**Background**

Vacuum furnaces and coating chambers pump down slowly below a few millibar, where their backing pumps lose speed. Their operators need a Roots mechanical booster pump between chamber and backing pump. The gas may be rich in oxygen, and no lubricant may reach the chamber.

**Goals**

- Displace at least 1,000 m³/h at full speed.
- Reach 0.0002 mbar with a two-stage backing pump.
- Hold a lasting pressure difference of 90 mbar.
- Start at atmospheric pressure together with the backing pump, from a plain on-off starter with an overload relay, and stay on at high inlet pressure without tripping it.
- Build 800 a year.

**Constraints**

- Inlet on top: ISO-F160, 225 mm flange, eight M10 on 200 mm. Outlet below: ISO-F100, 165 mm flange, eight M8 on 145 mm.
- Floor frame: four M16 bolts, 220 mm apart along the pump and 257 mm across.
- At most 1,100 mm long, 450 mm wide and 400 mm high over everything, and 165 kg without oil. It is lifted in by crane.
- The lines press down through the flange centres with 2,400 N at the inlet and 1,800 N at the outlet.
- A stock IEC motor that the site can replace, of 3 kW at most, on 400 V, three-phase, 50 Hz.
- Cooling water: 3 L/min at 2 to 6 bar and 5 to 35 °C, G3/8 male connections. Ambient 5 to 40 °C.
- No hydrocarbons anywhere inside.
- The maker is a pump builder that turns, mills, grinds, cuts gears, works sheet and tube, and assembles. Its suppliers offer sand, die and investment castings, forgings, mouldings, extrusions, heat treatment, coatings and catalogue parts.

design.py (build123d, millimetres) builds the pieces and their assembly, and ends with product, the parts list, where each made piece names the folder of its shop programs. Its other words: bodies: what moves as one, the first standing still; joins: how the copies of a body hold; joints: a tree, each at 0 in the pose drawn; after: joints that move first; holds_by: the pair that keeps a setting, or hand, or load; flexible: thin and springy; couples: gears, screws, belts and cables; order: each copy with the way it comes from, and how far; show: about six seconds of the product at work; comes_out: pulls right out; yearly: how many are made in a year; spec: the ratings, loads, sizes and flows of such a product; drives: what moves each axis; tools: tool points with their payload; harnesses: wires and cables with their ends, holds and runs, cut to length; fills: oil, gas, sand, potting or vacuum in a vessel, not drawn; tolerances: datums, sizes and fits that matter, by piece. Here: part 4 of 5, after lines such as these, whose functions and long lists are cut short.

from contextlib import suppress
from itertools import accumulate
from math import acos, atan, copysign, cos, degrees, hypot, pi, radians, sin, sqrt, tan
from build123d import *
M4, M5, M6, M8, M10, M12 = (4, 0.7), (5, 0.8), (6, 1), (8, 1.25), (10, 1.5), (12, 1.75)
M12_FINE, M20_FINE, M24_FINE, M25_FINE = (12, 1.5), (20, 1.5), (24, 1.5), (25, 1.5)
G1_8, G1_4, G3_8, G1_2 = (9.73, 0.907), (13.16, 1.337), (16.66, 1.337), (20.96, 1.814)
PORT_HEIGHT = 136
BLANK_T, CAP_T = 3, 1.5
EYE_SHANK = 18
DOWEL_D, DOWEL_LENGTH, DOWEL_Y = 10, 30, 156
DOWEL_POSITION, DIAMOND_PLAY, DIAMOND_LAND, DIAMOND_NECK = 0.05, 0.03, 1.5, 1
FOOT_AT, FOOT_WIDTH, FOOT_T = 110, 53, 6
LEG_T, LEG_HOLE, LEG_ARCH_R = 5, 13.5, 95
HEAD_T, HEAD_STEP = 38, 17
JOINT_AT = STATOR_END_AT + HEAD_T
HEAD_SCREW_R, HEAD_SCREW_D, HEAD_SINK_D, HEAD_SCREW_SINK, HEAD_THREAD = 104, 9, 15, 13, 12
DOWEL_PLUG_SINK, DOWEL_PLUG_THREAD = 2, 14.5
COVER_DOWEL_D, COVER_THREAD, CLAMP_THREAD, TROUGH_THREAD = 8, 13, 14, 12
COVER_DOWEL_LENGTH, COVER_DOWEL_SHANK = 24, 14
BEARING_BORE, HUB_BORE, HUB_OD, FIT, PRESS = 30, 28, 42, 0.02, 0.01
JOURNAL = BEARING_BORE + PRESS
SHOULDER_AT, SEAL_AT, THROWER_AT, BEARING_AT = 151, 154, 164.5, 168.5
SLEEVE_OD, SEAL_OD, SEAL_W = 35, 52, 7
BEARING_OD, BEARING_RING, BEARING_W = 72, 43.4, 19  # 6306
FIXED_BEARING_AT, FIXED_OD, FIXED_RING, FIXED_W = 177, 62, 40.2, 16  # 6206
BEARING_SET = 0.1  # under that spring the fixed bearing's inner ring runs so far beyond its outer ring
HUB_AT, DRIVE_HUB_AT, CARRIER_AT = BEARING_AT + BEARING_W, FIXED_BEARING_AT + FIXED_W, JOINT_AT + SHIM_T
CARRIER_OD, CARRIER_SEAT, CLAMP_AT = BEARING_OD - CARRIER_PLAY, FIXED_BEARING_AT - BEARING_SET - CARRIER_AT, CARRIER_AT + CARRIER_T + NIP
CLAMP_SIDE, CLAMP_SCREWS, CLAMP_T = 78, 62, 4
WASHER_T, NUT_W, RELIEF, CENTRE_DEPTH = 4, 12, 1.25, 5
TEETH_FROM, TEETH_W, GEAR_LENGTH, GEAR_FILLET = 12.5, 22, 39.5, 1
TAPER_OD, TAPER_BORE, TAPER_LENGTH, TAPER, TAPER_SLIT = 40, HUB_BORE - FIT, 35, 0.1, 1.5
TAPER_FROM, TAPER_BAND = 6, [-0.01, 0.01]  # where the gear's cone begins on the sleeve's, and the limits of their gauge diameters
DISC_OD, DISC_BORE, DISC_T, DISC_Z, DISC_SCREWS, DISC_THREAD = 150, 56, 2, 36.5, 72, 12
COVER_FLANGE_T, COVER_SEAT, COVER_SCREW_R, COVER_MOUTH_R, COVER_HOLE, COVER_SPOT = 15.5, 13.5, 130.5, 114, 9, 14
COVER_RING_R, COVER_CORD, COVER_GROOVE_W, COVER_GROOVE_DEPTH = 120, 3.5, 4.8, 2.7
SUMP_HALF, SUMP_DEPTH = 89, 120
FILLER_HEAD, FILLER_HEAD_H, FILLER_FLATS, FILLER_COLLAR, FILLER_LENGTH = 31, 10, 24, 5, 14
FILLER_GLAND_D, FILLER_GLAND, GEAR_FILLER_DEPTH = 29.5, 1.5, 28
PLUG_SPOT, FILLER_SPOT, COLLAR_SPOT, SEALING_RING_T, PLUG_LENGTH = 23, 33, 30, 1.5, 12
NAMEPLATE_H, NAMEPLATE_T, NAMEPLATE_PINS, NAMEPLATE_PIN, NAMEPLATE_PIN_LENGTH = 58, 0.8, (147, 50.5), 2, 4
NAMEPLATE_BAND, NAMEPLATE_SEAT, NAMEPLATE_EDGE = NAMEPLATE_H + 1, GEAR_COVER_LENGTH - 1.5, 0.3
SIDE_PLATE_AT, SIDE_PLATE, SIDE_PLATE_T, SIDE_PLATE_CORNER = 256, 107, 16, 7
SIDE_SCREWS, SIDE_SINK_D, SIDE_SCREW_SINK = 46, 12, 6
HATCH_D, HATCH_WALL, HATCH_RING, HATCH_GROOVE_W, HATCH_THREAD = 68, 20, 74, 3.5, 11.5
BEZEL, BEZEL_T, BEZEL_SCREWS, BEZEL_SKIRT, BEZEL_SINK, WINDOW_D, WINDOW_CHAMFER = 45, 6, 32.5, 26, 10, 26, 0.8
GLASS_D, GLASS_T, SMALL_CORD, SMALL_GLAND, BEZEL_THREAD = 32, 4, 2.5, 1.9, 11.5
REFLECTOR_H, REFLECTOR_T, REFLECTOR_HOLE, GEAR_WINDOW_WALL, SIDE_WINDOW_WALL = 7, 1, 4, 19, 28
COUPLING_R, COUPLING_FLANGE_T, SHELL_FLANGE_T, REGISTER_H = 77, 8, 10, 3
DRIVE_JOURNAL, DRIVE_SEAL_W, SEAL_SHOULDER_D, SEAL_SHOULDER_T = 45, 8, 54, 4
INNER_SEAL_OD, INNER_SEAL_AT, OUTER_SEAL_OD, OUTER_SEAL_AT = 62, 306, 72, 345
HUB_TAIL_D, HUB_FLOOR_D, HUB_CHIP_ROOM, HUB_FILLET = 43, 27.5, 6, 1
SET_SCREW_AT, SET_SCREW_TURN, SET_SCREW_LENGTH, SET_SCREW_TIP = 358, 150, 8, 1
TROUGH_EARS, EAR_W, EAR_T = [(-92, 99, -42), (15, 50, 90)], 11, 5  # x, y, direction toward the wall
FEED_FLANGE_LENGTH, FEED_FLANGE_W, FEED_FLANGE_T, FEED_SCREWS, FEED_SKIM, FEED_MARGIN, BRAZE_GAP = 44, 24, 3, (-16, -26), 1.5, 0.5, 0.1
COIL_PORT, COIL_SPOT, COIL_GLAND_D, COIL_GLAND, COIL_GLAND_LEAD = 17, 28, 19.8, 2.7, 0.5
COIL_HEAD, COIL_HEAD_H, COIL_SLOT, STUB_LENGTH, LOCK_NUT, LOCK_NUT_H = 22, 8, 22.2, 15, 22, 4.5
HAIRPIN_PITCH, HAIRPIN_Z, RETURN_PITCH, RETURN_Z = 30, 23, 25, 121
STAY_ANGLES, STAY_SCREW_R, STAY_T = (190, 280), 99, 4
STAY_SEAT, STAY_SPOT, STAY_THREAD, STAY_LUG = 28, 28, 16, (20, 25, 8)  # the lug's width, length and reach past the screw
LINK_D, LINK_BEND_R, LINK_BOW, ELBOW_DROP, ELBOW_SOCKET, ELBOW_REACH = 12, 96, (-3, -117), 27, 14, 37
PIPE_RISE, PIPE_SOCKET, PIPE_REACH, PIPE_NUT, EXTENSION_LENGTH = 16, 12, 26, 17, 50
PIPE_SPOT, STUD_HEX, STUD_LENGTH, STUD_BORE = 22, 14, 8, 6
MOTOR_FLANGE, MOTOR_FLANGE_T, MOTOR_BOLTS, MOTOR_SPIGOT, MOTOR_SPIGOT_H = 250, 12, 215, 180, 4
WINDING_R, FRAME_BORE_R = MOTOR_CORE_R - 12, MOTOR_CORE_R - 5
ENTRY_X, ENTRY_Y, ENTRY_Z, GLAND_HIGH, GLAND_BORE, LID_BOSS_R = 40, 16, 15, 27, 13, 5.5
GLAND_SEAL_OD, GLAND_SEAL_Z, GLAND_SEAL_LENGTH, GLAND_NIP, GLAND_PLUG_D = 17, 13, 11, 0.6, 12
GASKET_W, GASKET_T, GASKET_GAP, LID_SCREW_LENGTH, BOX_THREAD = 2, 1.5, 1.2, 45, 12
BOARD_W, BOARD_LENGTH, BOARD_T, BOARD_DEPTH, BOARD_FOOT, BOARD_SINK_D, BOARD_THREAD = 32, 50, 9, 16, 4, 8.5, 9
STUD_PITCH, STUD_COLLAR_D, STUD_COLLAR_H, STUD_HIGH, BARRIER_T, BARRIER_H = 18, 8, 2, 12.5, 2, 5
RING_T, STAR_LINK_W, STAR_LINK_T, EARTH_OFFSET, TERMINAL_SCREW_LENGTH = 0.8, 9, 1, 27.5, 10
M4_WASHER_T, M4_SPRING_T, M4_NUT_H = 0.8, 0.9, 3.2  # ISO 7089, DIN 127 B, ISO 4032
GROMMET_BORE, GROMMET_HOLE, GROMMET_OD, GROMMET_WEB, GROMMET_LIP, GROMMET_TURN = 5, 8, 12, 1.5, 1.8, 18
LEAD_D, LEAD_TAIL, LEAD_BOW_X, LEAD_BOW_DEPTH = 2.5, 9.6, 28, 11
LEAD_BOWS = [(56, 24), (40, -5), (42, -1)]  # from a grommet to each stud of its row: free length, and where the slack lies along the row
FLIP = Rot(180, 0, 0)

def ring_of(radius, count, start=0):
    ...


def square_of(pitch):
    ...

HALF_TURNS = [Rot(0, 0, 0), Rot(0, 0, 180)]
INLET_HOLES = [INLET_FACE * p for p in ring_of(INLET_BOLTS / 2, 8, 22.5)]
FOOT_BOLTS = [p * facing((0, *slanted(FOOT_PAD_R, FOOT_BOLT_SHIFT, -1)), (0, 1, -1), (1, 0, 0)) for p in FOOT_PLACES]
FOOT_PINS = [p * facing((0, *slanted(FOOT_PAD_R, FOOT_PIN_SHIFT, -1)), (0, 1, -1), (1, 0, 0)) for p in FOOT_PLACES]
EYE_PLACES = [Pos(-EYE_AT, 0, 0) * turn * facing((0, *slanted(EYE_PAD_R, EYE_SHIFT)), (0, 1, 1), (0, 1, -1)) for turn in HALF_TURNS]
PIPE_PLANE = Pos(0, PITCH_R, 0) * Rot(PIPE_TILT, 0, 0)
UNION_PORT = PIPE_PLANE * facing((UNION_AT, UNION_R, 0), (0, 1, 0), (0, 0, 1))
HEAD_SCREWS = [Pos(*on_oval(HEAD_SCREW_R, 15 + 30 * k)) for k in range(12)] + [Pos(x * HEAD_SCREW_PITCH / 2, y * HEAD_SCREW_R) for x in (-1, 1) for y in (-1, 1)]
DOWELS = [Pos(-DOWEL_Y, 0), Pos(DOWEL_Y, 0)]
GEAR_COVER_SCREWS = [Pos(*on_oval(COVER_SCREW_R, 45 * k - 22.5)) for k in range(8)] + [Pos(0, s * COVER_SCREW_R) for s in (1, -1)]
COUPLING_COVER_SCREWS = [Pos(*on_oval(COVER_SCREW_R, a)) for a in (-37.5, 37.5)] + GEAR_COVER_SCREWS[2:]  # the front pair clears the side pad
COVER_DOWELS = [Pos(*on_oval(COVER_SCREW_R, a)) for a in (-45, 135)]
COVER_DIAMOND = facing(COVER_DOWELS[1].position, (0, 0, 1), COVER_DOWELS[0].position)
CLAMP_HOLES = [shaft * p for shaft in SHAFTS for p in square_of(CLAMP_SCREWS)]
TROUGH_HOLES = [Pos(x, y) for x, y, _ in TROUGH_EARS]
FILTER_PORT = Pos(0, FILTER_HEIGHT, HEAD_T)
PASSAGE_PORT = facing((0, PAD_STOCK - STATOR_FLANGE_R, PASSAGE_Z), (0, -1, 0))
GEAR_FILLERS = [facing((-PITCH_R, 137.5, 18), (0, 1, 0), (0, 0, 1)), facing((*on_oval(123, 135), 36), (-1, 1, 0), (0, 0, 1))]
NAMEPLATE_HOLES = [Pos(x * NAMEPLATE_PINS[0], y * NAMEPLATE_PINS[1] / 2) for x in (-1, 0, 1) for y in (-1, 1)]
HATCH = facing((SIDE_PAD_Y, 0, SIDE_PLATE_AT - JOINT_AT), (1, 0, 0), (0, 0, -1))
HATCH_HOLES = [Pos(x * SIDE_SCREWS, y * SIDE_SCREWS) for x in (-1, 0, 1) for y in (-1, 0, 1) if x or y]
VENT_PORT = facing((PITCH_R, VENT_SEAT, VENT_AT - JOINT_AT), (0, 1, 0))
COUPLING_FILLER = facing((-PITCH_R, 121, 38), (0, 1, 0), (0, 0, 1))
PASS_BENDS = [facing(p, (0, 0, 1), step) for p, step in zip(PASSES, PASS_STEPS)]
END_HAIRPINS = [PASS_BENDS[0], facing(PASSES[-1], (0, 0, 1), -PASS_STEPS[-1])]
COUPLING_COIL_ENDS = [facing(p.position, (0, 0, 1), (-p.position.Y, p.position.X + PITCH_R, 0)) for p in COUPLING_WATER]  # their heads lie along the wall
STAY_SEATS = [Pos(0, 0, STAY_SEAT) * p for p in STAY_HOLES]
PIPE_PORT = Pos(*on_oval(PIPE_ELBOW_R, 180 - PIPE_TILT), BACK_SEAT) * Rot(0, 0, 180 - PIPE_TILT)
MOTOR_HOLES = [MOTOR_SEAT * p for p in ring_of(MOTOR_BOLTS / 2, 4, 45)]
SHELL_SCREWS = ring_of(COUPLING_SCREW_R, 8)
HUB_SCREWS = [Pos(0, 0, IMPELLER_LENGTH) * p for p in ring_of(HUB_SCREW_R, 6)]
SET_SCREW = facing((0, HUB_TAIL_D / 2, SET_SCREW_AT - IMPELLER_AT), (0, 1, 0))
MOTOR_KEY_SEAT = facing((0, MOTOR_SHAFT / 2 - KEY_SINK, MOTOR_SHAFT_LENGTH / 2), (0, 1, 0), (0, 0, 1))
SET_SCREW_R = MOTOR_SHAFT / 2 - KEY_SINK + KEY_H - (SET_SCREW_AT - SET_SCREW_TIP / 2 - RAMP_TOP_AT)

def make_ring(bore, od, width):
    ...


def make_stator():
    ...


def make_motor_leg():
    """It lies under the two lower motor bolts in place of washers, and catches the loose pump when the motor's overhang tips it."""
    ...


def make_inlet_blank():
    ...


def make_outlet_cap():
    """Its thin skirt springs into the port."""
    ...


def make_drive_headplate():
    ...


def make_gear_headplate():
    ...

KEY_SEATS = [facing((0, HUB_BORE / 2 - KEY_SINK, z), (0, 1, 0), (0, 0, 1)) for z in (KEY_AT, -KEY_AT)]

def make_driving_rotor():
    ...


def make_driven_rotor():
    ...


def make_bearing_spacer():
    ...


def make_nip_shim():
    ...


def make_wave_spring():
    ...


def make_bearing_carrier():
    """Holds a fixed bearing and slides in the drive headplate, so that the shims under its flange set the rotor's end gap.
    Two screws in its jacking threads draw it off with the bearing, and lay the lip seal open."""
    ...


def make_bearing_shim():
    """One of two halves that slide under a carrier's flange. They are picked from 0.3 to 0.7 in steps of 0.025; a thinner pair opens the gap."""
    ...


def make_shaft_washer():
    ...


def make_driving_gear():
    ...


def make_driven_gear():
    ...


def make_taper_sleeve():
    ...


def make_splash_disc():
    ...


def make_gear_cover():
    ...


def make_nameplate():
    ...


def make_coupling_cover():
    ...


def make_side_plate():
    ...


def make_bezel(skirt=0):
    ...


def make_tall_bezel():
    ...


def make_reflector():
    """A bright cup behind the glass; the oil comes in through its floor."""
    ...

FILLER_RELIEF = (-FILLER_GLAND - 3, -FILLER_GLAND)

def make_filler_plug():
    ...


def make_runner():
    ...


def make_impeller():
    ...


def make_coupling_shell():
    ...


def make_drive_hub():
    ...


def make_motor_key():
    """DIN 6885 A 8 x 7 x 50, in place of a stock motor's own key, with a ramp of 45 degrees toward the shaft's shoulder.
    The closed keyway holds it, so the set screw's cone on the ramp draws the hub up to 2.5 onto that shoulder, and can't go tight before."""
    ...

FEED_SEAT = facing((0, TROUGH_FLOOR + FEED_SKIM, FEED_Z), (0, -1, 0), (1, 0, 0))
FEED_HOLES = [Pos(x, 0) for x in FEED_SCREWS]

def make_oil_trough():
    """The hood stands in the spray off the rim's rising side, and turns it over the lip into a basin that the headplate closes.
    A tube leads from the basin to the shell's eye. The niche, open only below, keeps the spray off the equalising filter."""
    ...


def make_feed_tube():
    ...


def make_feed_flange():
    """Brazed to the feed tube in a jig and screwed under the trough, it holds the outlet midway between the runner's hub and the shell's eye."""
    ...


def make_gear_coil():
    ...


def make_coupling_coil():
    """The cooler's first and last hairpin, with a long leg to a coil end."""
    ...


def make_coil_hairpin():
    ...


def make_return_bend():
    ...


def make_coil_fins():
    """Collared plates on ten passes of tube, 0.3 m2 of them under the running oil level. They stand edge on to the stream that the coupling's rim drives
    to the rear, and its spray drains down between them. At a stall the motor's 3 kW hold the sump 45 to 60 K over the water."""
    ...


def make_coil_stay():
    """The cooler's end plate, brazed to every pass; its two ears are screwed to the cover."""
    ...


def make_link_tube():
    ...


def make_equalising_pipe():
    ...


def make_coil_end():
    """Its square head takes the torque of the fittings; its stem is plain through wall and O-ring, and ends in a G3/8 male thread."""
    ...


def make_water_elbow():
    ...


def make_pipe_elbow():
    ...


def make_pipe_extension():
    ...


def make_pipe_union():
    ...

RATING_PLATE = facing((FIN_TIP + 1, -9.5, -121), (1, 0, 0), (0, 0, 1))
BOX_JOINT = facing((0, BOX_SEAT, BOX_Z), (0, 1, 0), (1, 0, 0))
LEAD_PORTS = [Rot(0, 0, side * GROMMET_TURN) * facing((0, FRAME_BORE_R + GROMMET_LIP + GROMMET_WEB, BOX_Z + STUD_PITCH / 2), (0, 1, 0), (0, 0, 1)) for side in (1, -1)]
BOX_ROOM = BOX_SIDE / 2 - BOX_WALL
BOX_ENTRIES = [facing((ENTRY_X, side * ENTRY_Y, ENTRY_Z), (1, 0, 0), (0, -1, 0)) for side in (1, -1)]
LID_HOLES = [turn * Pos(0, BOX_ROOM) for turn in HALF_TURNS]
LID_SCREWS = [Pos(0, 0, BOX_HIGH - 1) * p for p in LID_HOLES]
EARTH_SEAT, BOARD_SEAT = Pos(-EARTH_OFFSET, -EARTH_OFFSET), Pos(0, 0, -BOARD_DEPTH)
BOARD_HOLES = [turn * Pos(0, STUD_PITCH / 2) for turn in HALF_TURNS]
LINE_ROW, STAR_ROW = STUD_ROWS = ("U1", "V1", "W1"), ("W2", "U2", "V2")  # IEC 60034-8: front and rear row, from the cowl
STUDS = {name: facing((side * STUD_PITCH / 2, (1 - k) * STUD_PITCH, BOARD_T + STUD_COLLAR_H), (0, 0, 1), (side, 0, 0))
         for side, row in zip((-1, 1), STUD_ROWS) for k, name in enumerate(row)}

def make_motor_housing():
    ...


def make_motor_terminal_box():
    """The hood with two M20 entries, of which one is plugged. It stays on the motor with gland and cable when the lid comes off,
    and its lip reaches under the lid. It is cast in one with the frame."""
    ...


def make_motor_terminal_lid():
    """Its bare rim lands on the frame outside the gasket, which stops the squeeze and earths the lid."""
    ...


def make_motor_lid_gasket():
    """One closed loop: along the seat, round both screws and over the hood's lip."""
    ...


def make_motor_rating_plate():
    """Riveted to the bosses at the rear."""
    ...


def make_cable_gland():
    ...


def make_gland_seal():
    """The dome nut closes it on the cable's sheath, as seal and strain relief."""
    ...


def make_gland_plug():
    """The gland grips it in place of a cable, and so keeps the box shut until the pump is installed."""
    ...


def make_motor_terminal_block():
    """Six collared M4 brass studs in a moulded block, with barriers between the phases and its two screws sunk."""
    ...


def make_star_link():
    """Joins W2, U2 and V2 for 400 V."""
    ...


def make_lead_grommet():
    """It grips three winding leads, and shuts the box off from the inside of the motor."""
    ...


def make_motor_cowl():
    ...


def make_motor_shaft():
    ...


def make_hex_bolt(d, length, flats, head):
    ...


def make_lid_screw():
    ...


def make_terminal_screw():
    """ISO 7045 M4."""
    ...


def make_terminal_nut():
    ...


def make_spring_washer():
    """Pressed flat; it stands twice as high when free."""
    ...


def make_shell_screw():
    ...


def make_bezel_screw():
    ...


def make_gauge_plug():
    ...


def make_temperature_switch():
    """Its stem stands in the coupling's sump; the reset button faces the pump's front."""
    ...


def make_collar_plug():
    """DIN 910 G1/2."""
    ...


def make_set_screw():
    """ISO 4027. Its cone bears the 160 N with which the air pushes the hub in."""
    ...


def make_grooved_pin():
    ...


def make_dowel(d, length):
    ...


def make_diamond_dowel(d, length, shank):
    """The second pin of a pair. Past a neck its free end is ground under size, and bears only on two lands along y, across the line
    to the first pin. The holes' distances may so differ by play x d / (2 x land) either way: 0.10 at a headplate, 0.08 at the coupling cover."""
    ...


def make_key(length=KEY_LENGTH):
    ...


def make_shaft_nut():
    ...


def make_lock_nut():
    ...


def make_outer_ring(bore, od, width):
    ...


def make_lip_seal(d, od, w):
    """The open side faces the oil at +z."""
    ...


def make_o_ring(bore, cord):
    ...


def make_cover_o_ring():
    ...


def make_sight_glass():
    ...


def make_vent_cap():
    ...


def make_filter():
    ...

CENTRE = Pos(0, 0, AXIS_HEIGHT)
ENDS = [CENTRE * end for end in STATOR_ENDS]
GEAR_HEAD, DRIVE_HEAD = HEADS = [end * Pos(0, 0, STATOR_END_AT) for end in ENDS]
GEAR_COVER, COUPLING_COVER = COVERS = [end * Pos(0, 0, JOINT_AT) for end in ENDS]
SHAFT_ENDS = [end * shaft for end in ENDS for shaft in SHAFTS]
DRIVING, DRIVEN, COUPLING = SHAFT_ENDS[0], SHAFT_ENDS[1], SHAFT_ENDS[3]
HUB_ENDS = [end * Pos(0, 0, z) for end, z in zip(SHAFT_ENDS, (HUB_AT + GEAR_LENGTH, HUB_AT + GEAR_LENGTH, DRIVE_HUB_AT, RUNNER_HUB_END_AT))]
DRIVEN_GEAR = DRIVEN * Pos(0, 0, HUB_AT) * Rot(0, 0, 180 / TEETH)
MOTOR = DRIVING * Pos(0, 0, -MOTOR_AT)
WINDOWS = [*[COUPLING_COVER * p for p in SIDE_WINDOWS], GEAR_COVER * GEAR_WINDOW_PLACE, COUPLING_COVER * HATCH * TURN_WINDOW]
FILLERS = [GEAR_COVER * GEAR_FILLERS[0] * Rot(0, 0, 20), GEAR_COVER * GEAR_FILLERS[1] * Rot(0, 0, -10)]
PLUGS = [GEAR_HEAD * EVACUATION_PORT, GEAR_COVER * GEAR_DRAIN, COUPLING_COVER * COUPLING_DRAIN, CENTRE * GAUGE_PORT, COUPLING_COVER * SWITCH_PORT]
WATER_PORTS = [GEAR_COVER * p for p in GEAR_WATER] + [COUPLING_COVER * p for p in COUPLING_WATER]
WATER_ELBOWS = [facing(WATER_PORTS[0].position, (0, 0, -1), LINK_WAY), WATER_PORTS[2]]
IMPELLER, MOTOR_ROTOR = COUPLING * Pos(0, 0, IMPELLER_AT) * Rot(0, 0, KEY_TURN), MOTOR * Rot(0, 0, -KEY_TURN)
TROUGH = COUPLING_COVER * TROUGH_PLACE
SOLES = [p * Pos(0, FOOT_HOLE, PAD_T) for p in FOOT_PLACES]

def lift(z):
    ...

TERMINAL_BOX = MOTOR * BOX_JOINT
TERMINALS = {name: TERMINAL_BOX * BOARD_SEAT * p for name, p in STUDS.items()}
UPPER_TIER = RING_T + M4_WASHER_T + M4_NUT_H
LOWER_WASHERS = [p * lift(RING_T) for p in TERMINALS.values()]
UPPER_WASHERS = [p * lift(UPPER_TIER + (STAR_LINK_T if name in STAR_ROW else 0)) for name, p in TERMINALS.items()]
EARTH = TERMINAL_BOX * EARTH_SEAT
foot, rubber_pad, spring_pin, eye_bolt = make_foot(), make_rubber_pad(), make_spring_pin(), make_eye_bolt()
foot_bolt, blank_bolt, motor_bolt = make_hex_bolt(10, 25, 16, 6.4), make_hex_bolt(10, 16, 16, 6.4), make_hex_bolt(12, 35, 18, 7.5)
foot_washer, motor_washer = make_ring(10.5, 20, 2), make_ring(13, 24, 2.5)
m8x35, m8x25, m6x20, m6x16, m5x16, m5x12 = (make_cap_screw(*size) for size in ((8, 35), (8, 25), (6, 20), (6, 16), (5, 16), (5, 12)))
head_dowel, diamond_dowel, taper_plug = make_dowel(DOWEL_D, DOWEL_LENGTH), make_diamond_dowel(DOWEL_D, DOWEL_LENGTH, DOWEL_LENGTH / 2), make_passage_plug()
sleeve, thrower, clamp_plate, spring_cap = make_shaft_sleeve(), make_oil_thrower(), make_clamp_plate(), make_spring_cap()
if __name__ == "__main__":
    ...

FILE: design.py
    spacer, carrier, shim, nip_shim, wave_spring = make_bearing_spacer(), make_bearing_carrier(), make_bearing_shim(), make_nip_shim(), make_wave_spring()
    inner_ring, outer_ring = make_ring(BEARING_BORE, BEARING_RING, BEARING_W), make_outer_ring(BEARING_RING, BEARING_OD, BEARING_W)
    fixed_inner, fixed_outer = make_ring(BEARING_BORE, FIXED_RING, FIXED_W), make_outer_ring(FIXED_RING, FIXED_OD, FIXED_W)
    rotor_seal = make_lip_seal(SLEEVE_OD, SEAL_OD, SEAL_W)
    key, shaft_washer, shaft_nut, shell_screw = make_key(), make_shaft_washer(), make_shaft_nut(), make_shell_screw()
    cover_ring, glass_ring, filler_ring, coil_ring = make_cover_o_ring(), make_o_ring(WINDOW_D, SMALL_CORD), make_o_ring(24, 2), make_o_ring(16, 2)
    bezel, bezel_screw, glass, reflector = make_bezel(), make_bezel_screw(), make_sight_glass(), make_reflector()
    filler_plug, hex_plug, sealing_ring, grooved_pin = make_filler_plug(), make_hex_bolt(G1_4[0], PLUG_LENGTH, 19, 6), make_ring(13.5, 18, SEALING_RING_T), make_grooved_pin()
    coil_end, lock_nut, water_elbow = make_coil_end(), make_lock_nut(), make_water_elbow()
    coupling_coil, hairpin, return_bend = make_coupling_coil(), make_coil_hairpin(), make_return_bend()
    grommet, lid_screw, terminal_screw = make_lead_grommet(), make_lid_screw(), make_terminal_screw()
    terminal_nut, terminal_washer, spring_washer = make_terminal_nut(), make_ring(4.3, 9, M4_WASHER_T), make_spring_washer()

    assembly = Compound(children=[
        CENTRE * make_stator(),  # Stator-1
        *[p * foot for p in SOLES],  # Foot
        *[p * rubber_pad for p in SOLES],  # Rubber pad
        *[CENTRE * p * lift(10) * spring_pin for p in FOOT_PINS],  # Foot pin
        *[CENTRE * p * lift(FOOT_T) * foot_washer for p in FOOT_BOLTS],  # Foot washer
        *[CENTRE * p * lift(FOOT_T + 2) * foot_bolt for p in FOOT_BOLTS],  # Foot bolt
        *[CENTRE * p * Rot(0, 0, turn) * eye_bolt for p, turn in zip(EYE_PLACES, (15, -30))],  # Eye bolt
        CENTRE * lift(PORT_HEIGHT) * make_inlet_blank(),  # Inlet blank-1
        *[CENTRE * p * lift(BLANK_T) * blank_bolt for p in INLET_HOLES],  # Inlet bolt
        CENTRE * lift(-PORT_HEIGHT) * make_outlet_cap(),  # Outlet cap-1
        GEAR_HEAD * make_gear_headplate(),  # Gear headplate-1
        DRIVE_HEAD * make_drive_headplate(),  # Drive headplate-1
        *[head * p * lift(-DOWEL_LENGTH / 2) * head_dowel for head, p in zip(HEADS, DOWELS)],  # Headplate dowel
        *[head * p * lift(-DOWEL_LENGTH / 2) * diamond_dowel for head, p in zip(HEADS, DOWELS[::-1])],  # Headplate diamond pin
        *[head * p * lift(HEAD_T - DOWEL_PLUG_SINK) * taper_plug for head in HEADS for p in DOWELS],  # Dowel plug
        *[head * p * lift(HEAD_T - HEAD_SCREW_SINK) * m8x35 for head in HEADS for p in HEAD_SCREWS],  # Headplate screw
        DRIVING * make_driving_rotor(),  # Driving rotor-1
        DRIVEN * Rot(0, 0, 90) * make_driven_rotor(),  # Driven rotor-1
        *[p * lift(SEAL_AT) * rotor_seal for p in SHAFT_ENDS],  # Rotor seal
        *[p * lift(SHOULDER_AT) * sleeve for p in SHAFT_ENDS],  # Shaft sleeve
        *[p * lift(THROWER_AT) * thrower for p in SHAFT_ENDS],  # Oil thrower
        *[p * lift(BEARING_AT) * inner_ring for p in SHAFT_ENDS[:2]],  # Bearing inner ring
        *[p * lift(BEARING_AT) * outer_ring for p in SHAFT_ENDS[:2]],  # Bearing outer ring
        *[p * lift(BEARING_AT) * spacer for p in SHAFT_ENDS[2:]],  # Bearing spacer
        *[p * lift(FIXED_BEARING_AT) * fixed_inner for p in SHAFT_ENDS[2:]],  # Fixed bearing inner ring
        *[p * lift(FIXED_BEARING_AT - BEARING_SET) * fixed_outer for p in SHAFT_ENDS[2:]],  # Fixed bearing outer ring
        *[p * lift(CARRIER_AT) * carrier for p in SHAFT_ENDS[2:]],  # Bearing carrier
        *[p * lift(JOINT_AT) * turn * shim for turn in HALF_TURNS for p in SHAFT_ENDS[2:]],  # Bearing shim
        *[p * lift(DRIVE_HUB_AT - BEARING_SET) * nip_shim for p in SHAFT_ENDS[2:]],  # Nip shim
        *[p * lift(CLAMP_AT) * clamp_plate for p in SHAFT_ENDS[2:]],  # Clamp plate
        *[p * lift(HUB_AT) * wave_spring for p in SHAFT_ENDS[:2]],  # Wave spring
        *[p * lift(JOINT_AT) * spring_cap for p in SHAFT_ENDS[:2]],  # Spring cap
        *[GEAR_COVER * p * lift(CLAMP_T) * m6x16 for p in CLAMP_HOLES],  # Clamp screw, thread lock
        *[ENDS[1] * p * lift(CLAMP_AT + CLAMP_T) * m6x20 for p in CLAMP_HOLES],  # Carrier screw, thread lock
        *[DRIVING * p * key for p in KEY_SEATS],  # Key
        *[p * shaft_washer for p in HUB_ENDS],  # Shaft washer
        *[p * lift(WASHER_T) * shaft_nut for p in HUB_ENDS],  # Shaft nut
        DRIVING * lift(HUB_AT) * make_driving_gear(),  # Driving gear-1
        DRIVEN_GEAR * make_taper_sleeve(),  # Taper sleeve-1
        DRIVEN_GEAR * make_driven_gear(),  # Driven gear-1
        DRIVEN_GEAR * lift(DISC_Z) * make_splash_disc(),  # Splash disc-1
        *[DRIVEN_GEAR * lift(DISC_Z + DISC_T) * p * m5x12 for p in ring_of(DISC_SCREWS / 2, 3)],  # Disc screw, thread lock
        GEAR_COVER * make_gear_cover(),  # Gear cover-1
        COUPLING_COVER * make_coupling_cover(),  # Coupling cover-1
        *[cover * lift(COVER_GROOVE_DEPTH / 2) * cover_ring for cover in COVERS],  # Cover O-ring
        *[cover * p * lift(COVER_SEAT) * m8x25 for cover, screws in zip(COVERS, (GEAR_COVER_SCREWS, COUPLING_COVER_SCREWS)) for p in screws],  # Cover screw
        COUPLING_COVER * COVER_DOWELS[0] * lift(-COVER_DOWEL_SHANK) * make_dowel(COVER_DOWEL_D, COVER_DOWEL_LENGTH),  # Cover dowel-1
        COUPLING_COVER * COVER_DIAMOND * lift(-COVER_DOWEL_SHANK) * make_diamond_dowel(COVER_DOWEL_D, COVER_DOWEL_LENGTH, COVER_DOWEL_SHANK),  # Cover diamond pin-1
        GEAR_COVER * lift(NAMEPLATE_SEAT) * make_nameplate(),  # Nameplate-1
        *[GEAR_COVER * lift(NAMEPLATE_SEAT + NAMEPLATE_T) * p * grooved_pin for p in NAMEPLATE_HOLES],  # Nameplate pin
        COUPLING * lift(DRIVE_HUB_AT) * make_runner(),  # Coupling runner-1
        IMPELLER * make_impeller(),  # Coupling impeller-1
        IMPELLER * make_coupling_shell(),  # Coupling shell-1
        IMPELLER * make_drive_hub(),  # Drive hub-1
        *[IMPELLER * lift(REGISTER_H + COUPLING_FLANGE_T) * p * shell_screw for p in SHELL_SCREWS],  # Shell screw
        *[IMPELLER * lift(COUPLING_FLANGE_T) * p * m5x16 for p in HUB_SCREWS],  # Hub screw
        IMPELLER * SET_SCREW * lift(SET_SCREW_R + SET_SCREW_LENGTH - HUB_TAIL_D / 2) * make_set_screw(),  # Hub set screw-1
        COUPLING * lift(INNER_SEAL_AT) * make_lip_seal(DRIVE_JOURNAL, INNER_SEAL_OD, DRIVE_SEAL_W),  # Drive seal-1
        COUPLING * lift(OUTER_SEAL_AT + DRIVE_SEAL_W) * FLIP * make_lip_seal(DRIVE_JOURNAL, OUTER_SEAL_OD, DRIVE_SEAL_W),  # Outer drive seal-1
        TROUGH * make_oil_trough(),  # Oil trough-1
        TROUGH * make_feed_tube(),  # Feed tube-1
        TROUGH * FEED_SEAT * make_feed_flange(),  # Feed flange-1
        *[TROUGH * FEED_SEAT * p * lift(FEED_FLANGE_T) * m5x12 for p in FEED_HOLES],  # Feed screw, thread lock
        *[TROUGH * p * lift(EAR_T) * m5x16 for p in TROUGH_HOLES],  # Trough screw
        DRIVE_HEAD * FILTER_PORT * make_filter(),  # Equalising filter-1
        DRIVE_HEAD * PASSAGE_PORT * taper_plug,  # Passage plug-1
        COUPLING_COVER * HATCH * make_side_plate(),  # Side plate-1
        COUPLING_COVER * HATCH * lift(-SMALL_GLAND / 2) * make_o_ring(HATCH_RING, SMALL_CORD),  # Side plate O-ring-1
        *[COUPLING_COVER * HATCH * p * lift(SIDE_PLATE_T - SIDE_SCREW_SINK) * m6x20 for p in HATCH_HOLES],  # Side plate screw
        *[p * lift(-GLASS_T - REFLECTOR_H - 0.2) * reflector for p in WINDOWS[:3]],  # Reflector
        *[p * lift(-GLASS_T - SMALL_GLAND / 2) * glass_ring for p in WINDOWS],  # Glass O-ring
        *[p * glass for p in WINDOWS],  # Sight glass
        WINDOWS[0] * make_tall_bezel(),  # Tall bezel-1
        *[p * bezel for p in WINDOWS[1:]],  # Bezel
        *[w * p * lift(BEZEL_T) * Rot(0, 0, 70) * bezel_screw for w in WINDOWS for p in square_of(BEZEL_SCREWS)],  # Bezel screw
        *[p * filler_plug for p in FILLERS],  # Filler plug
        *[p * lift(-FILLER_GLAND / 2) * filler_ring for p in FILLERS],  # Filler O-ring
        *[p * sealing_ring for p in PLUGS],  # Sealing ring
        *[p * lift(SEALING_RING_T) * hex_plug for p in PLUGS[:3]],  # Hexagon plug
        PLUGS[3] * lift(SEALING_RING_T) * Rot(0, 0, -15) * make_gauge_plug(),  # Gauge plug-1
        PLUGS[4] * lift(SEALING_RING_T) * make_temperature_switch(),  # Temperature switch-1
        COUPLING_COVER * COUPLING_FILLER * make_ring(21.3, 26, SEALING_RING_T),  # Collar sealing ring-1
        COUPLING_COVER * COUPLING_FILLER * lift(SEALING_RING_T) * make_collar_plug(),  # Collar plug-1
        COUPLING_COVER * VENT_PORT * make_vent_cap(),  # Vent cap-1
        GEAR_COVER * make_gear_coil(),  # Gear coil-1
        *[COUPLING_COVER * p * coupling_coil for p in END_HAIRPINS],  # Coupling coil
        *[COUPLING_COVER * p * hairpin for p in PASS_BENDS[2:-1:2]],  # Coil hairpin
        *[COUPLING_COVER * p * lift(RETURN_Z) * return_bend for p in PASS_BENDS[1::2]],  # Return bend
        COUPLING_COVER * lift(STAY_SEAT) * make_coil_fins(),  # Coil fins-1
        COUPLING_COVER * lift(STAY_SEAT - STAY_T) * make_coil_stay(),  # Coil stay-1
        *[COUPLING_COVER * p * lift(STAY_T) * m6x16 for p in STAY_SEATS],  # Stay screw, thread lock
        *[p * coil_end for p in WATER_PORTS[:2] + [COUPLING_COVER * end for end in COUPLING_COIL_ENDS]],  # Coil end
        *[p * lift(-COIL_GLAND / 2) * coil_ring for p in WATER_PORTS],  # Coil O-ring
        *[p * lock_nut for p in WATER_PORTS],  # Coil nut
        *[p * water_elbow for p in WATER_ELBOWS],  # Water elbow

        CENTRE * lift(-SUMP_DEPTH - ELBOW_DROP) * make_link_tube(),  # Link tube-1
        COUPLING_COVER * PIPE_PORT * make_pipe_extension(),  # Pipe extension-1
        COUPLING_COVER * PIPE_PORT * lift(EXTENSION_LENGTH) * make_pipe_elbow(),  # Pipe elbow-1
        CENTRE * UNION_PORT * make_pipe_union(),  # Pipe union-1
        CENTRE * PIPE_PLANE * make_equalising_pipe(),  # Equalising pipe-1
        MOTOR * make_motor_housing(),  # Motor housing-1
        TERMINAL_BOX * make_motor_terminal_box(),  # Motor terminal box-1
        TERMINAL_BOX * make_motor_lid_gasket(),  # Motor lid gasket-1
        TERMINAL_BOX * make_motor_terminal_lid(),  # Motor terminal lid-1
        *[TERMINAL_BOX * p * lid_screw for p in LID_SCREWS],  # Motor lid screw
        TERMINAL_BOX * BOX_ENTRIES[0] * make_cable_gland(),  # Cable gland-1
        TERMINAL_BOX * BOX_ENTRIES[0] * lift(GLAND_SEAL_Z) * make_gland_seal(),  # Cable gland seal-1
        TERMINAL_BOX * BOX_ENTRIES[0] * lift(GLAND_HIGH) * make_gland_plug(),  # Gland blanking plug-1
        *[MOTOR * p * grommet for p in LEAD_PORTS],  # Lead grommet
        TERMINAL_BOX * BOARD_SEAT * make_motor_terminal_block(),  # Mains terminal block-1
        *[TERMINAL_BOX * BOARD_SEAT * p * lift(BOARD_FOOT) * terminal_screw for p in BOARD_HOLES],  # Block screw
        TERMINALS["U2"] * lift(UPPER_TIER) * make_star_link(),  # Star link-1
        *[p * terminal_washer for p in LOWER_WASHERS + UPPER_WASHERS],  # Terminal washer
        *[p * lift(M4_WASHER_T) * terminal_nut for p in LOWER_WASHERS],  # Terminal nut
        *[p * lift(M4_WASHER_T) * spring_washer for p in UPPER_WASHERS],  # Terminal spring washer
        *[p * lift(M4_WASHER_T + M4_SPRING_T) * terminal_nut for p in UPPER_WASHERS],  # Terminal nut
        EARTH * terminal_washer,  # Earth washer-1
        EARTH * lift(M4_WASHER_T) * spring_washer,  # Earth spring washer-1
        EARTH * lift(M4_WASHER_T + M4_SPRING_T) * terminal_screw,  # Earth screw-1
        MOTOR * RATING_PLATE * make_motor_rating_plate(),  # Motor rating plate-1
        MOTOR * make_motor_cowl(),  # Motor cowl-1
        MOTOR_ROTOR * make_motor_shaft(),  # Motor shaft-1
        MOTOR_ROTOR * MOTOR_KEY_SEAT * make_motor_key(),  # Motor key-1
        MOTOR * lift(-MOTOR_FLANGE_T - LEG_T) * make_motor_leg(),  # Motor leg-1
        *[COUPLING_COVER * p * lift(MOTOR_FLANGE_T) * motor_washer for p in MOTOR_HOLES[:2]],  # Motor washer
        *[COUPLING_COVER * p * lift(MOTOR_FLANGE_T + under) * motor_bolt for p, under in zip(MOTOR_HOLES, (2.5, 2.5, LEG_T, LEG_T))],  # Motor bolt
    ])


def copies(name, *numbers):
    return [f"{name}-{n}" for n in numbers]


def run_of(name, first, last):
    return copies(name, *range(first, last + 1))


def made(name, material, finish, **more):
    return {name: {"folder": name.lower().replace(" ", "_"), "material": material, "finish": finish, **more}}


def unit(name, material, finish, grams, *threads):
    return {"bought": name, "material": material, "finish": finish, "grams": grams, **({"threads": list(threads)} if threads else {})}


def thread(size, male, z0, z1, place=Pos()):
    return {"male": male, "d": size[0], "pitch": size[1], "from": list((place * lift(z0)).position), "to": list((place * lift(z1)).position)}


def dowel_hole(place, d, size):
    """Summed by squares, the dowels' places and play, the seats and the lobes take 0.07 of the 0.18 tip gap; a hot rotor takes 0.10."""
    return {"at": list((place * Pos(d / 2, 0, -d / 2)).position), "size": size, "position": DOWEL_POSITION}


def put(names, way, travel, **more):
    """An assembly step; way is a direction, or a place whose z is that direction."""
    way = way.z_axis.direction if isinstance(way, Location) else way
    return {"put": [names] if isinstance(names, str) else names, "from": [round(v, 4) for v in way], "travel": travel, **more}


def window_steps(k, bezel):
    place = WINDOWS[k - 1]
    return [*[put(f"{name}-{k}", place, 20) for name in ("Reflector", "Glass O-ring", "Sight glass")[k == 4:]],
            put(bezel, place, 20), put(run_of("Bezel screw", 4 * k - 3, 4 * k), place, 20)]


def point_of(place):
    return [round(v, 3) for v in place.position]


def way_of(axis):
    return [round(v, 4) for v in axis.direction]


def winding_leads(name, k):
    """Three leads from the winding head, through a grommet, to one row of studs. Their lugs are crimped on after threading.
    Each lies in a bow beside the block, under the lid's seat, with the slack to lift its lug off the stud."""
    row, port = STUD_ROWS[k], MOTOR * LEAD_PORTS[k]
    head = port * lift(WINDING_R - FRAME_BORE_R - GROMMET_LIP - GROMMET_WEB)
    trench = TERMINAL_BOX * Pos(copysign(LEAD_BOW_X, STUDS[row[0]].position.X), 0, -LEAD_BOW_DEPTH)
    return {"name": name, "after": "Block screw-2",
            "ends": {"winding": {"on": "Motor housing-1", "by": "lead", "at": point_of(head), "out": way_of(head.z_axis),
                                 "pins": {stud: point_of(head * p) for stud, p in zip(row, ring_of(LEAD_D / sqrt(3), len(row)))}},
                     **{stud: {"on": "Mains terminal block-1", "by": "ring M4", "at": point_of(TERMINALS[stud]), "out": way_of(TERMINALS[stud].x_axis), "row": ABOVE,
                               "fitted_in_place": True} for stud in row}},
            "holds": {"grommet": {"by": f"Lead grommet-{k + 1}", "at": point_of(port * lift(-GROMMET_WEB / 2)), "along": way_of(port.z_axis)}},
            "runs": [["winding", LEAD_TAIL, "grommet"], *[["grommet", length, point_of(trench * Pos(0, y)), stud] for stud, (length, y) in zip(row, LEAD_BOWS)]],
            "wires": [[NETS[stud], f"winding.{stud}", f"{stud}.1", f"{LEAD_WIRE} {PHASE_COLOURS[stud[0]]}", MOTOR_AMPS] for stud in row]}


GEARS, DRIVE, FRONT, REAR, ABOVE, BELOW = (1, 0, 0), (-1, 0, 0), (0, -1, 0), (0, 1, 0), (0, 0, 1), (0, 0, -1)
GREY = "#7f858e paint"
GRIPS, LOCATES = [-0.015, 0], "H8"  # M7 holes grip an m6 dowel; H8 holes push on over it
JOURNALS = [[JOURNAL / 2, 0, z] for z in (-FIXED_BEARING_AT - FIXED_W / 2, BEARING_AT + BEARING_W / 2)]
GEAR_GAUGE, SLEEVE_GAUGE = [{"at": [0, 0, z], "d": TAPER_OD - TAPER * z, "size": TAPER_BAND, "ra": 0.4} for z in ((TAPER_FROM + GEAR_LENGTH) / 2, TAPER_LENGTH / 2)]
HAIRPINS = ["Coupling coil-1", *run_of("Coil hairpin", 1, 3), "Coupling coil-2"]
MOTOR_NAME = "IEC induction motor 100L B5, 3 kW, 2900 rpm, 400 V 5.8 A, IE3"
GLAND_NAME = "cable gland M20 x 1.5, nylon with NBR seal, clamps 7 to 13 mm, IP68"
# The rotor bearings have C4 clearance (ISO 5753), which the tight journals and the hot rotors take up.
BEARING_NAME = "deep groove ball bearing 6306 C4 open, 30 x 72 x 19, 29.6 kN"
FIXED_BEARING_NAME = "deep groove ball bearing 6206 C4 open, 30 x 62 x 16, 20.3 kN"
MOTOR_RPM, MOTOR_TORQUE, MOTOR_AMPS, SLIP = 2900, 9.9, 5.8, 0.03
LEAD_WIRE, PHASE_COLOURS = "1 mm2 silicone 600 V", {"U": "black", "V": "brown", "W": "grey"}
NETS = {"U1": "L2", "V1": "L1", "W1": "L3", **dict.fromkeys(STAR_ROW, "STAR")}  # this order turns the motor anticlockwise, seen from its shaft end
BOLT_TURNS, BLANK_LIFT = 100, 120
INLET_BOLT_JOINTS = [f"inlet bolt {k + 1}" for k in range(len(INLET_HOLES))]
BOLTS_OUT = {name: 360 * BOLT_TURNS for name in INLET_BOLT_JOINTS}

product = {
    "name": "Roots mechanical booster vacuum pump",
    "yearly": 800,
    "pieces": {
        **made("Stator", "cast iron", GREY),
        **made("Drive headplate", "cast iron", GREY),
        **made("Gear headplate", "cast iron", GREY),
        **made("Foot", "structural steel S355", GREY),
        **made("Motor leg", "structural steel S355", GREY),
        **made("Inlet blank", "mild steel S235", "#38373b paint"),
        **made("Driving rotor", "ductile iron", "steel"),
        **made("Driven rotor", "ductile iron", "steel"),
        **made("Shaft sleeve", "bearing steel 100Cr6", "steel"),
        **made("Oil thrower", "steel C45", "steel"),
        **made("Bearing spacer", "steel C45", "steel"),
        **made("Bearing carrier", "steel C45", "steel"),
        **made("Bearing shim", "stainless steel 304", "stainless steel"),
        **made("Clamp plate", "mild steel S235", "blackened steel"),
        **made("Spring cap", "steel C45", "blackened steel"),
        **made("Shaft washer", "steel C45", "blackened steel"),
        **made("Driving gear", "nitriding steel 31CrMoV9", "steel"),
        **made("Driven gear", "nitriding steel 31CrMoV9", "steel"),
        **made("Taper sleeve", "steel C45", "steel"),
        **made("Splash disc", "steel DC01", "steel"),
        **made("Gear cover", "aluminium A356", GREY, threads=[thread(M24_FINE, False, -FILLER_GLAND, -FILLER_LENGTH, p) for p in GEAR_FILLERS]),
        **made("Nameplate", "aluminium 5052-H32", "#e32b3c paint"),
        **made("Coupling cover", "aluminium A356", GREY),
        **made("Coupling runner", "aluminium A356", "aluminium"),
        **made("Coupling impeller", "aluminium A356", "aluminium"),
        **made("Coupling shell", "aluminium A356", "aluminium"),
        **made("Drive hub", "alloy steel 42CrMo4", "steel"),
        **made("Motor key", "steel C45", "steel"),
        **made("Oil trough", "aluminium A356", "aluminium"),
        **made("Feed tube", "stainless steel 304", "stainless steel"),
        **made("Feed flange", "stainless steel 304", "stainless steel"),
        **made("Side plate", "aluminium 6061-T6", GREY),
        **made("Bezel", "aluminium 6061-T6", GREY),
        **made("Tall bezel", "aluminium 6061-T6", GREY),
        **made("Reflector", "aluminium 6061-T6", "aluminium"),
        **made("Filler plug", "stainless steel 303", "stainless steel", threads=[thread(M24_FINE, True, FILLER_RELIEF[0], -FILLER_LENGTH)]),
        **made("Gear coil", "copper", "copper"),
        **made("Coupling coil", "copper", "copper"),
        **made("Coil hairpin", "copper", "copper"),
        **made("Coil fins", "copper", "copper"),
        **made("Coil stay", "stainless steel 304", "stainless steel"),
        **made("Coil end", "brass C360", "brass", threads=[thread(G3_8, True, 0, STUB_LENGTH)]),
        **made("Link tube", "copper", GREY),
        **made("Equalising pipe", "copper", "copper"),
        "Motor housing": unit(MOTOR_NAME, "aluminium", GREY, 17700,  # with its core and windings
                              *[thread(M5, False, 0, -BOX_THREAD, BOX_JOINT * p) for p in LID_HOLES], thread(M4, False, 0, -BOX_THREAD, BOX_JOINT * EARTH_SEAT),
                              *[thread(M4, False, 0, -BOARD_THREAD, BOX_JOINT * BOARD_SEAT * p) for p in BOARD_HOLES]),
        "Motor terminal box": unit(MOTOR_NAME, "aluminium", GREY, 70, thread(M20_FINE, False, 0, BOX_ROOM - ENTRY_X, BOX_ENTRIES[0])),
        "Motor terminal lid": unit(MOTOR_NAME, "aluminium", GREY, 180),
        "Motor lid gasket": unit(MOTOR_NAME, "rubber NBR", "black rubber", 2),
        "Motor lid screw": unit(MOTOR_NAME, "mild steel", GREY, 8, thread(M5, True, 0, -LID_SCREW_LENGTH)),
        "Cable gland": unit(GLAND_NAME, "PA6", GREY, 11, thread(M20_FINE, True, 0, -9)),
        "Cable gland seal": unit(GLAND_NAME, "rubber NBR", "black rubber", 2),
        "Gland blanking plug": unit("blanking plug 12 x 20 for an M20 gland, nylon", "PA6", GREY, 3),
        "Lead grommet": unit(MOTOR_NAME, "silicone", "black rubber", 0.5),
        "Mains terminal block": unit(MOTOR_NAME, "bakelite", "black plastic", 50, *[thread(M4, True, 0, STUD_HIGH, p) for p in STUDS.values()]),
        "Star link": unit(MOTOR_NAME, "brass", "brass", 3),
        "Terminal nut": unit(MOTOR_NAME, "brass", "brass", 0.8, thread(M4, False, 0, M4_NUT_H)),
        **{name: unit(MOTOR_NAME, "mild steel", "zinc steel", 2, thread(M4, True, 0, -TERMINAL_SCREW_LENGTH)) for name in ("Block screw", "Earth screw")},
        "Terminal washer": unit(MOTOR_NAME, "brass", "brass", 0.3),
        "Earth washer": unit(MOTOR_NAME, "mild steel", "zinc steel", 0.3),
        **{name: unit(MOTOR_NAME, "spring steel", "zinc steel", 0.2) for name in ("Terminal spring washer", "Earth spring washer")},
        "Motor rating plate": unit(MOTOR_NAME, "aluminium", "aluminium", 4),
        "Motor cowl": unit(MOTOR_NAME, "mild steel", GREY, 700),
        "Motor shaft": unit(MOTOR_NAME, "steel C45", "steel", 7700),
        "Bearing inner ring": unit(BEARING_NAME, "bearing steel 100Cr6", "steel", 80),
        "Bearing outer ring": unit(BEARING_NAME, "bearing steel 100Cr6", "steel", 270),  # with the balls and cage
        "Fixed bearing inner ring": unit(FIXED_BEARING_NAME, "bearing steel 100Cr6", "steel", 50),
        "Fixed bearing outer ring": unit(FIXED_BEARING_NAME, "bearing steel 100Cr6", "steel", 150),  # with the balls and cage
        "Nip shim": unit("shim rings DIN 988 50 x 62, steel, 0.1 to 0.5 thick, picked to a pack of 0.3 to 1", "mild steel", "steel", 5.7),
        "Wave spring": unit("wave spring washer for a bearing of 72, 62 x 71.6 x 0.9, free height 6, 180 N at 3", "spring steel", "steel", 7.1),
        "Rotor seal": unit("rotary shaft seal 35 x 52 x 7, PTFE lip in an FKM case", "rubber FKM", "black rubber", 20),
        "Drive seal": unit("rotary shaft seal 45 x 62 x 8, pressure lip for 2 bar, FKM", "rubber FKM", "black rubber", 28),
        "Outer drive seal": unit("rotary shaft seal 45 x 72 x 8, FKM", "rubber FKM", "black rubber", 42),
        "Cover O-ring": unit("O-ring 301 x 3.5, FKM", "rubber FKM", "black rubber", 17),
        "Side plate O-ring": {"bought": "ORING 74x2.5", "material": "rubber FKM"},
        "Glass O-ring": {"bought": "ORING 26x2.5", "material": "rubber FKM"},
        "Filler O-ring": {"bought": "ORING 24x2", "material": "rubber FKM"},
        "Coil O-ring": {"bought": "ORING 16x2", "material": "rubber FKM"},
        "Sealing ring": unit("flat sealing ring DIN 7603 13.5 x 18 x 1.5, aluminium, for G1/4", "aluminium", "aluminium", 0.5),
        "Collar sealing ring": unit("flat sealing ring DIN 7603 21 x 26 x 1.5, aluminium, for G1/2", "aluminium", "aluminium", 0.7),
        "Sight glass": unit("sight glass disc 32 x 4, borosilicate", "glass", "clear", 7),
        "Vent cap": unit("vented filler cap G1/2", "PA6", "black plastic", 30, thread(G1_2, True, 0, -12)),
        "Equalising filter": unit("sintered bronze filter G1/4, 40 micron", "bronze", "bronze", 22, thread(G1_4, True, 0, -9)),
        "Outlet cap": {**unit("protective cap for ISO100 flange", "LDPE", "black plastic", 35), "flexible": True},
        "Rubber pad": unit("push-in rubber foot 52 x 34 x 4, ribbed stem for a hole of 17", "rubber NBR", "black rubber", 14),
        "Eye bolt": unit("collar eye bolt M12 x 18, eye 15, 400 kg, stainless A2", "stainless steel", "stainless steel", 62, thread(M12, True, 0, -EYE_SHANK)),
        "Hexagon plug": unit("screw plug G1/4, stainless, hexagon head 19", "stainless steel", "stainless steel", 27, thread(G1_4, True, 0, -PLUG_LENGTH)),
        "Collar plug": unit("screw plug DIN 910 G1/2, stainless, collar and hexagon head 19", "stainless steel", "stainless steel", 74, thread(G1_2, True, 0, -FILLER_LENGTH)),
        "Gauge plug": unit("screw plug G1/4, stainless, slotted", "stainless steel", GREY, 17, thread(G1_4, True, 0, -10)),
        "Temperature switch": unit("screw-in temperature switch G1/4, stainless, 26 long under the head, opens on rise, hand reset, 250 V, with plug", "stainless steel", "stainless steel", 80,
                                   thread(G1_4, True, 0, -10)),
        "Passage plug": unit("taper screw plug DIN906 M12x1.5, steel, hexagon socket 6", "mild steel", GREY, 7, thread(M12_FINE, True, 0, -10)),
        "Dowel plug": unit("taper screw plug DIN906 M12x1.5, steel, hexagon socket 6", "mild steel", "blackened steel", 7, thread(M12_FINE, True, 0, -10)),
        "Coil nut": unit("hex lock nut G3/8, 22 across flats, 4.5 high", "brass", GREY, 8.4, thread(G3_8, False, 0, LOCK_NUT_H)),
        "Return bend": unit("copper return bend, 180 degrees, sockets for 10 tube at 25 centres", "copper", "copper", 14),
        "Water elbow": unit("compression elbow, G3/8 swivel nut with flat seal x 12 tube", "brass", GREY, 75, thread(G3_8, False, LOCK_NUT_H + 1, STUB_LENGTH)),
        "Pipe elbow": unit("compression stud elbow R1/8 x 10 tube", "brass", "brass", 48, thread(G1_8, True, 0, -STUD_LENGTH)),
        "Pipe extension": unit("hexagon extension nipple R1/4 male x G1/8 female, 50 long", "brass", "brass", 100, thread(G1_4, True, 0, -PLUG_LENGTH),
                               thread(G1_8, False, EXTENSION_LENGTH, EXTENSION_LENGTH - 10)),
        "Pipe union": unit("compression stud union R1/8 x 10 tube", "brass", "brass", 34, thread(G1_8, True, 0, -STUD_LENGTH)),
        "Shaft nut": unit("precision lock nut M25 x 1.5, 38 x 12, radial screws", "alloy steel 42CrMo4", "blackened steel", 57, thread(M25_FINE, False, 0, NUT_W)),
        "Key": unit("parallel key DIN6885 A 8 x 7 x 25, steel C45", "steel C45", "steel", 10.2),
        "Foot pin": unit("slotted spring pin ISO 8752 5 x 20, heavy duty, 17.54 kN", "spring steel", GREY, 1.82),
        "Nameplate pin": unit("grooved pin 2 x 4, round head, steel, ISO 8746", "mild steel", "zinc steel", 0.16),
        "Bezel screw": unit("slotted countersunk screw ISO 2009 M5 x 16", "stainless steel", GREY, 2.7, thread(M5, True, -2.5, -16)),
        "Headplate dowel": {"bought": "ISO2338 10x30"},
        "Cover dowel": {"bought": "ISO2338 8x24"},
        "Headplate diamond pin": unit("straight locating pin 10 m6 x 30, diamond end 9.97, hardened", "bearing steel 100Cr6", "steel", 14.3),
        "Cover diamond pin": unit("straight locating pin 8 m6 x 24, diamond end 7.97, hardened", "bearing steel 100Cr6", "steel", 7.7),
        "Headplate screw": {"bought": "ISO4762 M8x35", "finish": "blackened steel"},
        "Cover screw": {"bought": "ISO4762 M8x25", "finish": GREY},
        "Side plate screw": {"bought": "ISO4762 M6x20", "finish": GREY},
        "Clamp screw, thread lock": {"bought": "ISO4762 M6x16", "finish": "blackened steel"},
        "Carrier screw, thread lock": {"bought": "ISO4762 M6x20", "finish": "blackened steel"},
        "Shell screw": {"bought": "ISO10642 M5x16", "finish": "blackened steel"},
        "Hub screw": {"bought": "ISO4762 M5x16", "finish": "blackened steel"},
        "Hub set screw": unit("cone point set screw ISO 4027 M5 x 8, 45H", "alloy steel 42CrMo4", "blackened steel", 0.9, thread(M5, True, 0, (M5[0] - SET_SCREW_TIP) / 2 - SET_SCREW_LENGTH)),
        "Disc screw, thread lock": {"bought": "ISO4762 M5x12", "finish": "blackened steel"},
        "Trough screw": {"bought": "ISO4762 M5x16", "finish": "blackened steel"},
        "Feed screw, thread lock": {"bought": "ISO4762 M5x12", "finish": "blackened steel"},
        "Stay screw, thread lock": {"bought": "ISO4762 M6x16", "finish": "blackened steel"},
        "Inlet bolt": {"bought": "ISO4017 M10x16", "finish": "stainless steel"},
        "Foot bolt": {"bought": "ISO4017 M10x25", "finish": GREY},
        "Foot washer": {"bought": "ISO7089 M10", "finish": GREY},
        "Motor bolt": {"bought": "ISO4017 M12x35", "finish": GREY},
        "Motor washer": {"bought": "ISO7089 M12", "finish": GREY},
    },
    "bodies": {
        "frame": ["Stator-1"],
        "motor": ["Motor shaft-1", "Motor key-1", "Drive hub-1", "Coupling impeller-1", "Coupling shell-1", "Hub set screw-1",
                  *run_of("Shell screw", 1, 8), *run_of("Hub screw", 1, 6)],
        "driving rotor": ["Driving rotor-1", "Driving gear-1", "Coupling runner-1", "Key-1", "Key-2", "Bearing inner ring-1", "Bearing spacer-2", "Fixed bearing inner ring-2",
                          *[c for name in ("Shaft sleeve", "Oil thrower", "Shaft washer", "Shaft nut") for c in copies(name, 1, 4)]],
        "driven rotor": ["Driven rotor-1", "Driven gear-1", "Taper sleeve-1", "Splash disc-1", *run_of("Disc screw, thread lock", 1, 3),
                         "Bearing inner ring-2", "Bearing spacer-1", "Fixed bearing inner ring-1",
                         *[c for name in ("Shaft sleeve", "Oil thrower", "Shaft washer", "Shaft nut") for c in copies(name, 2, 3)]],
        "inlet blank": ["Inlet blank-1"],
        "outlet cap": ["Outlet cap-1"],
        **{name: [f"Inlet bolt-{k + 1}"] for k, name in enumerate(INLET_BOLT_JOINTS)},
    },
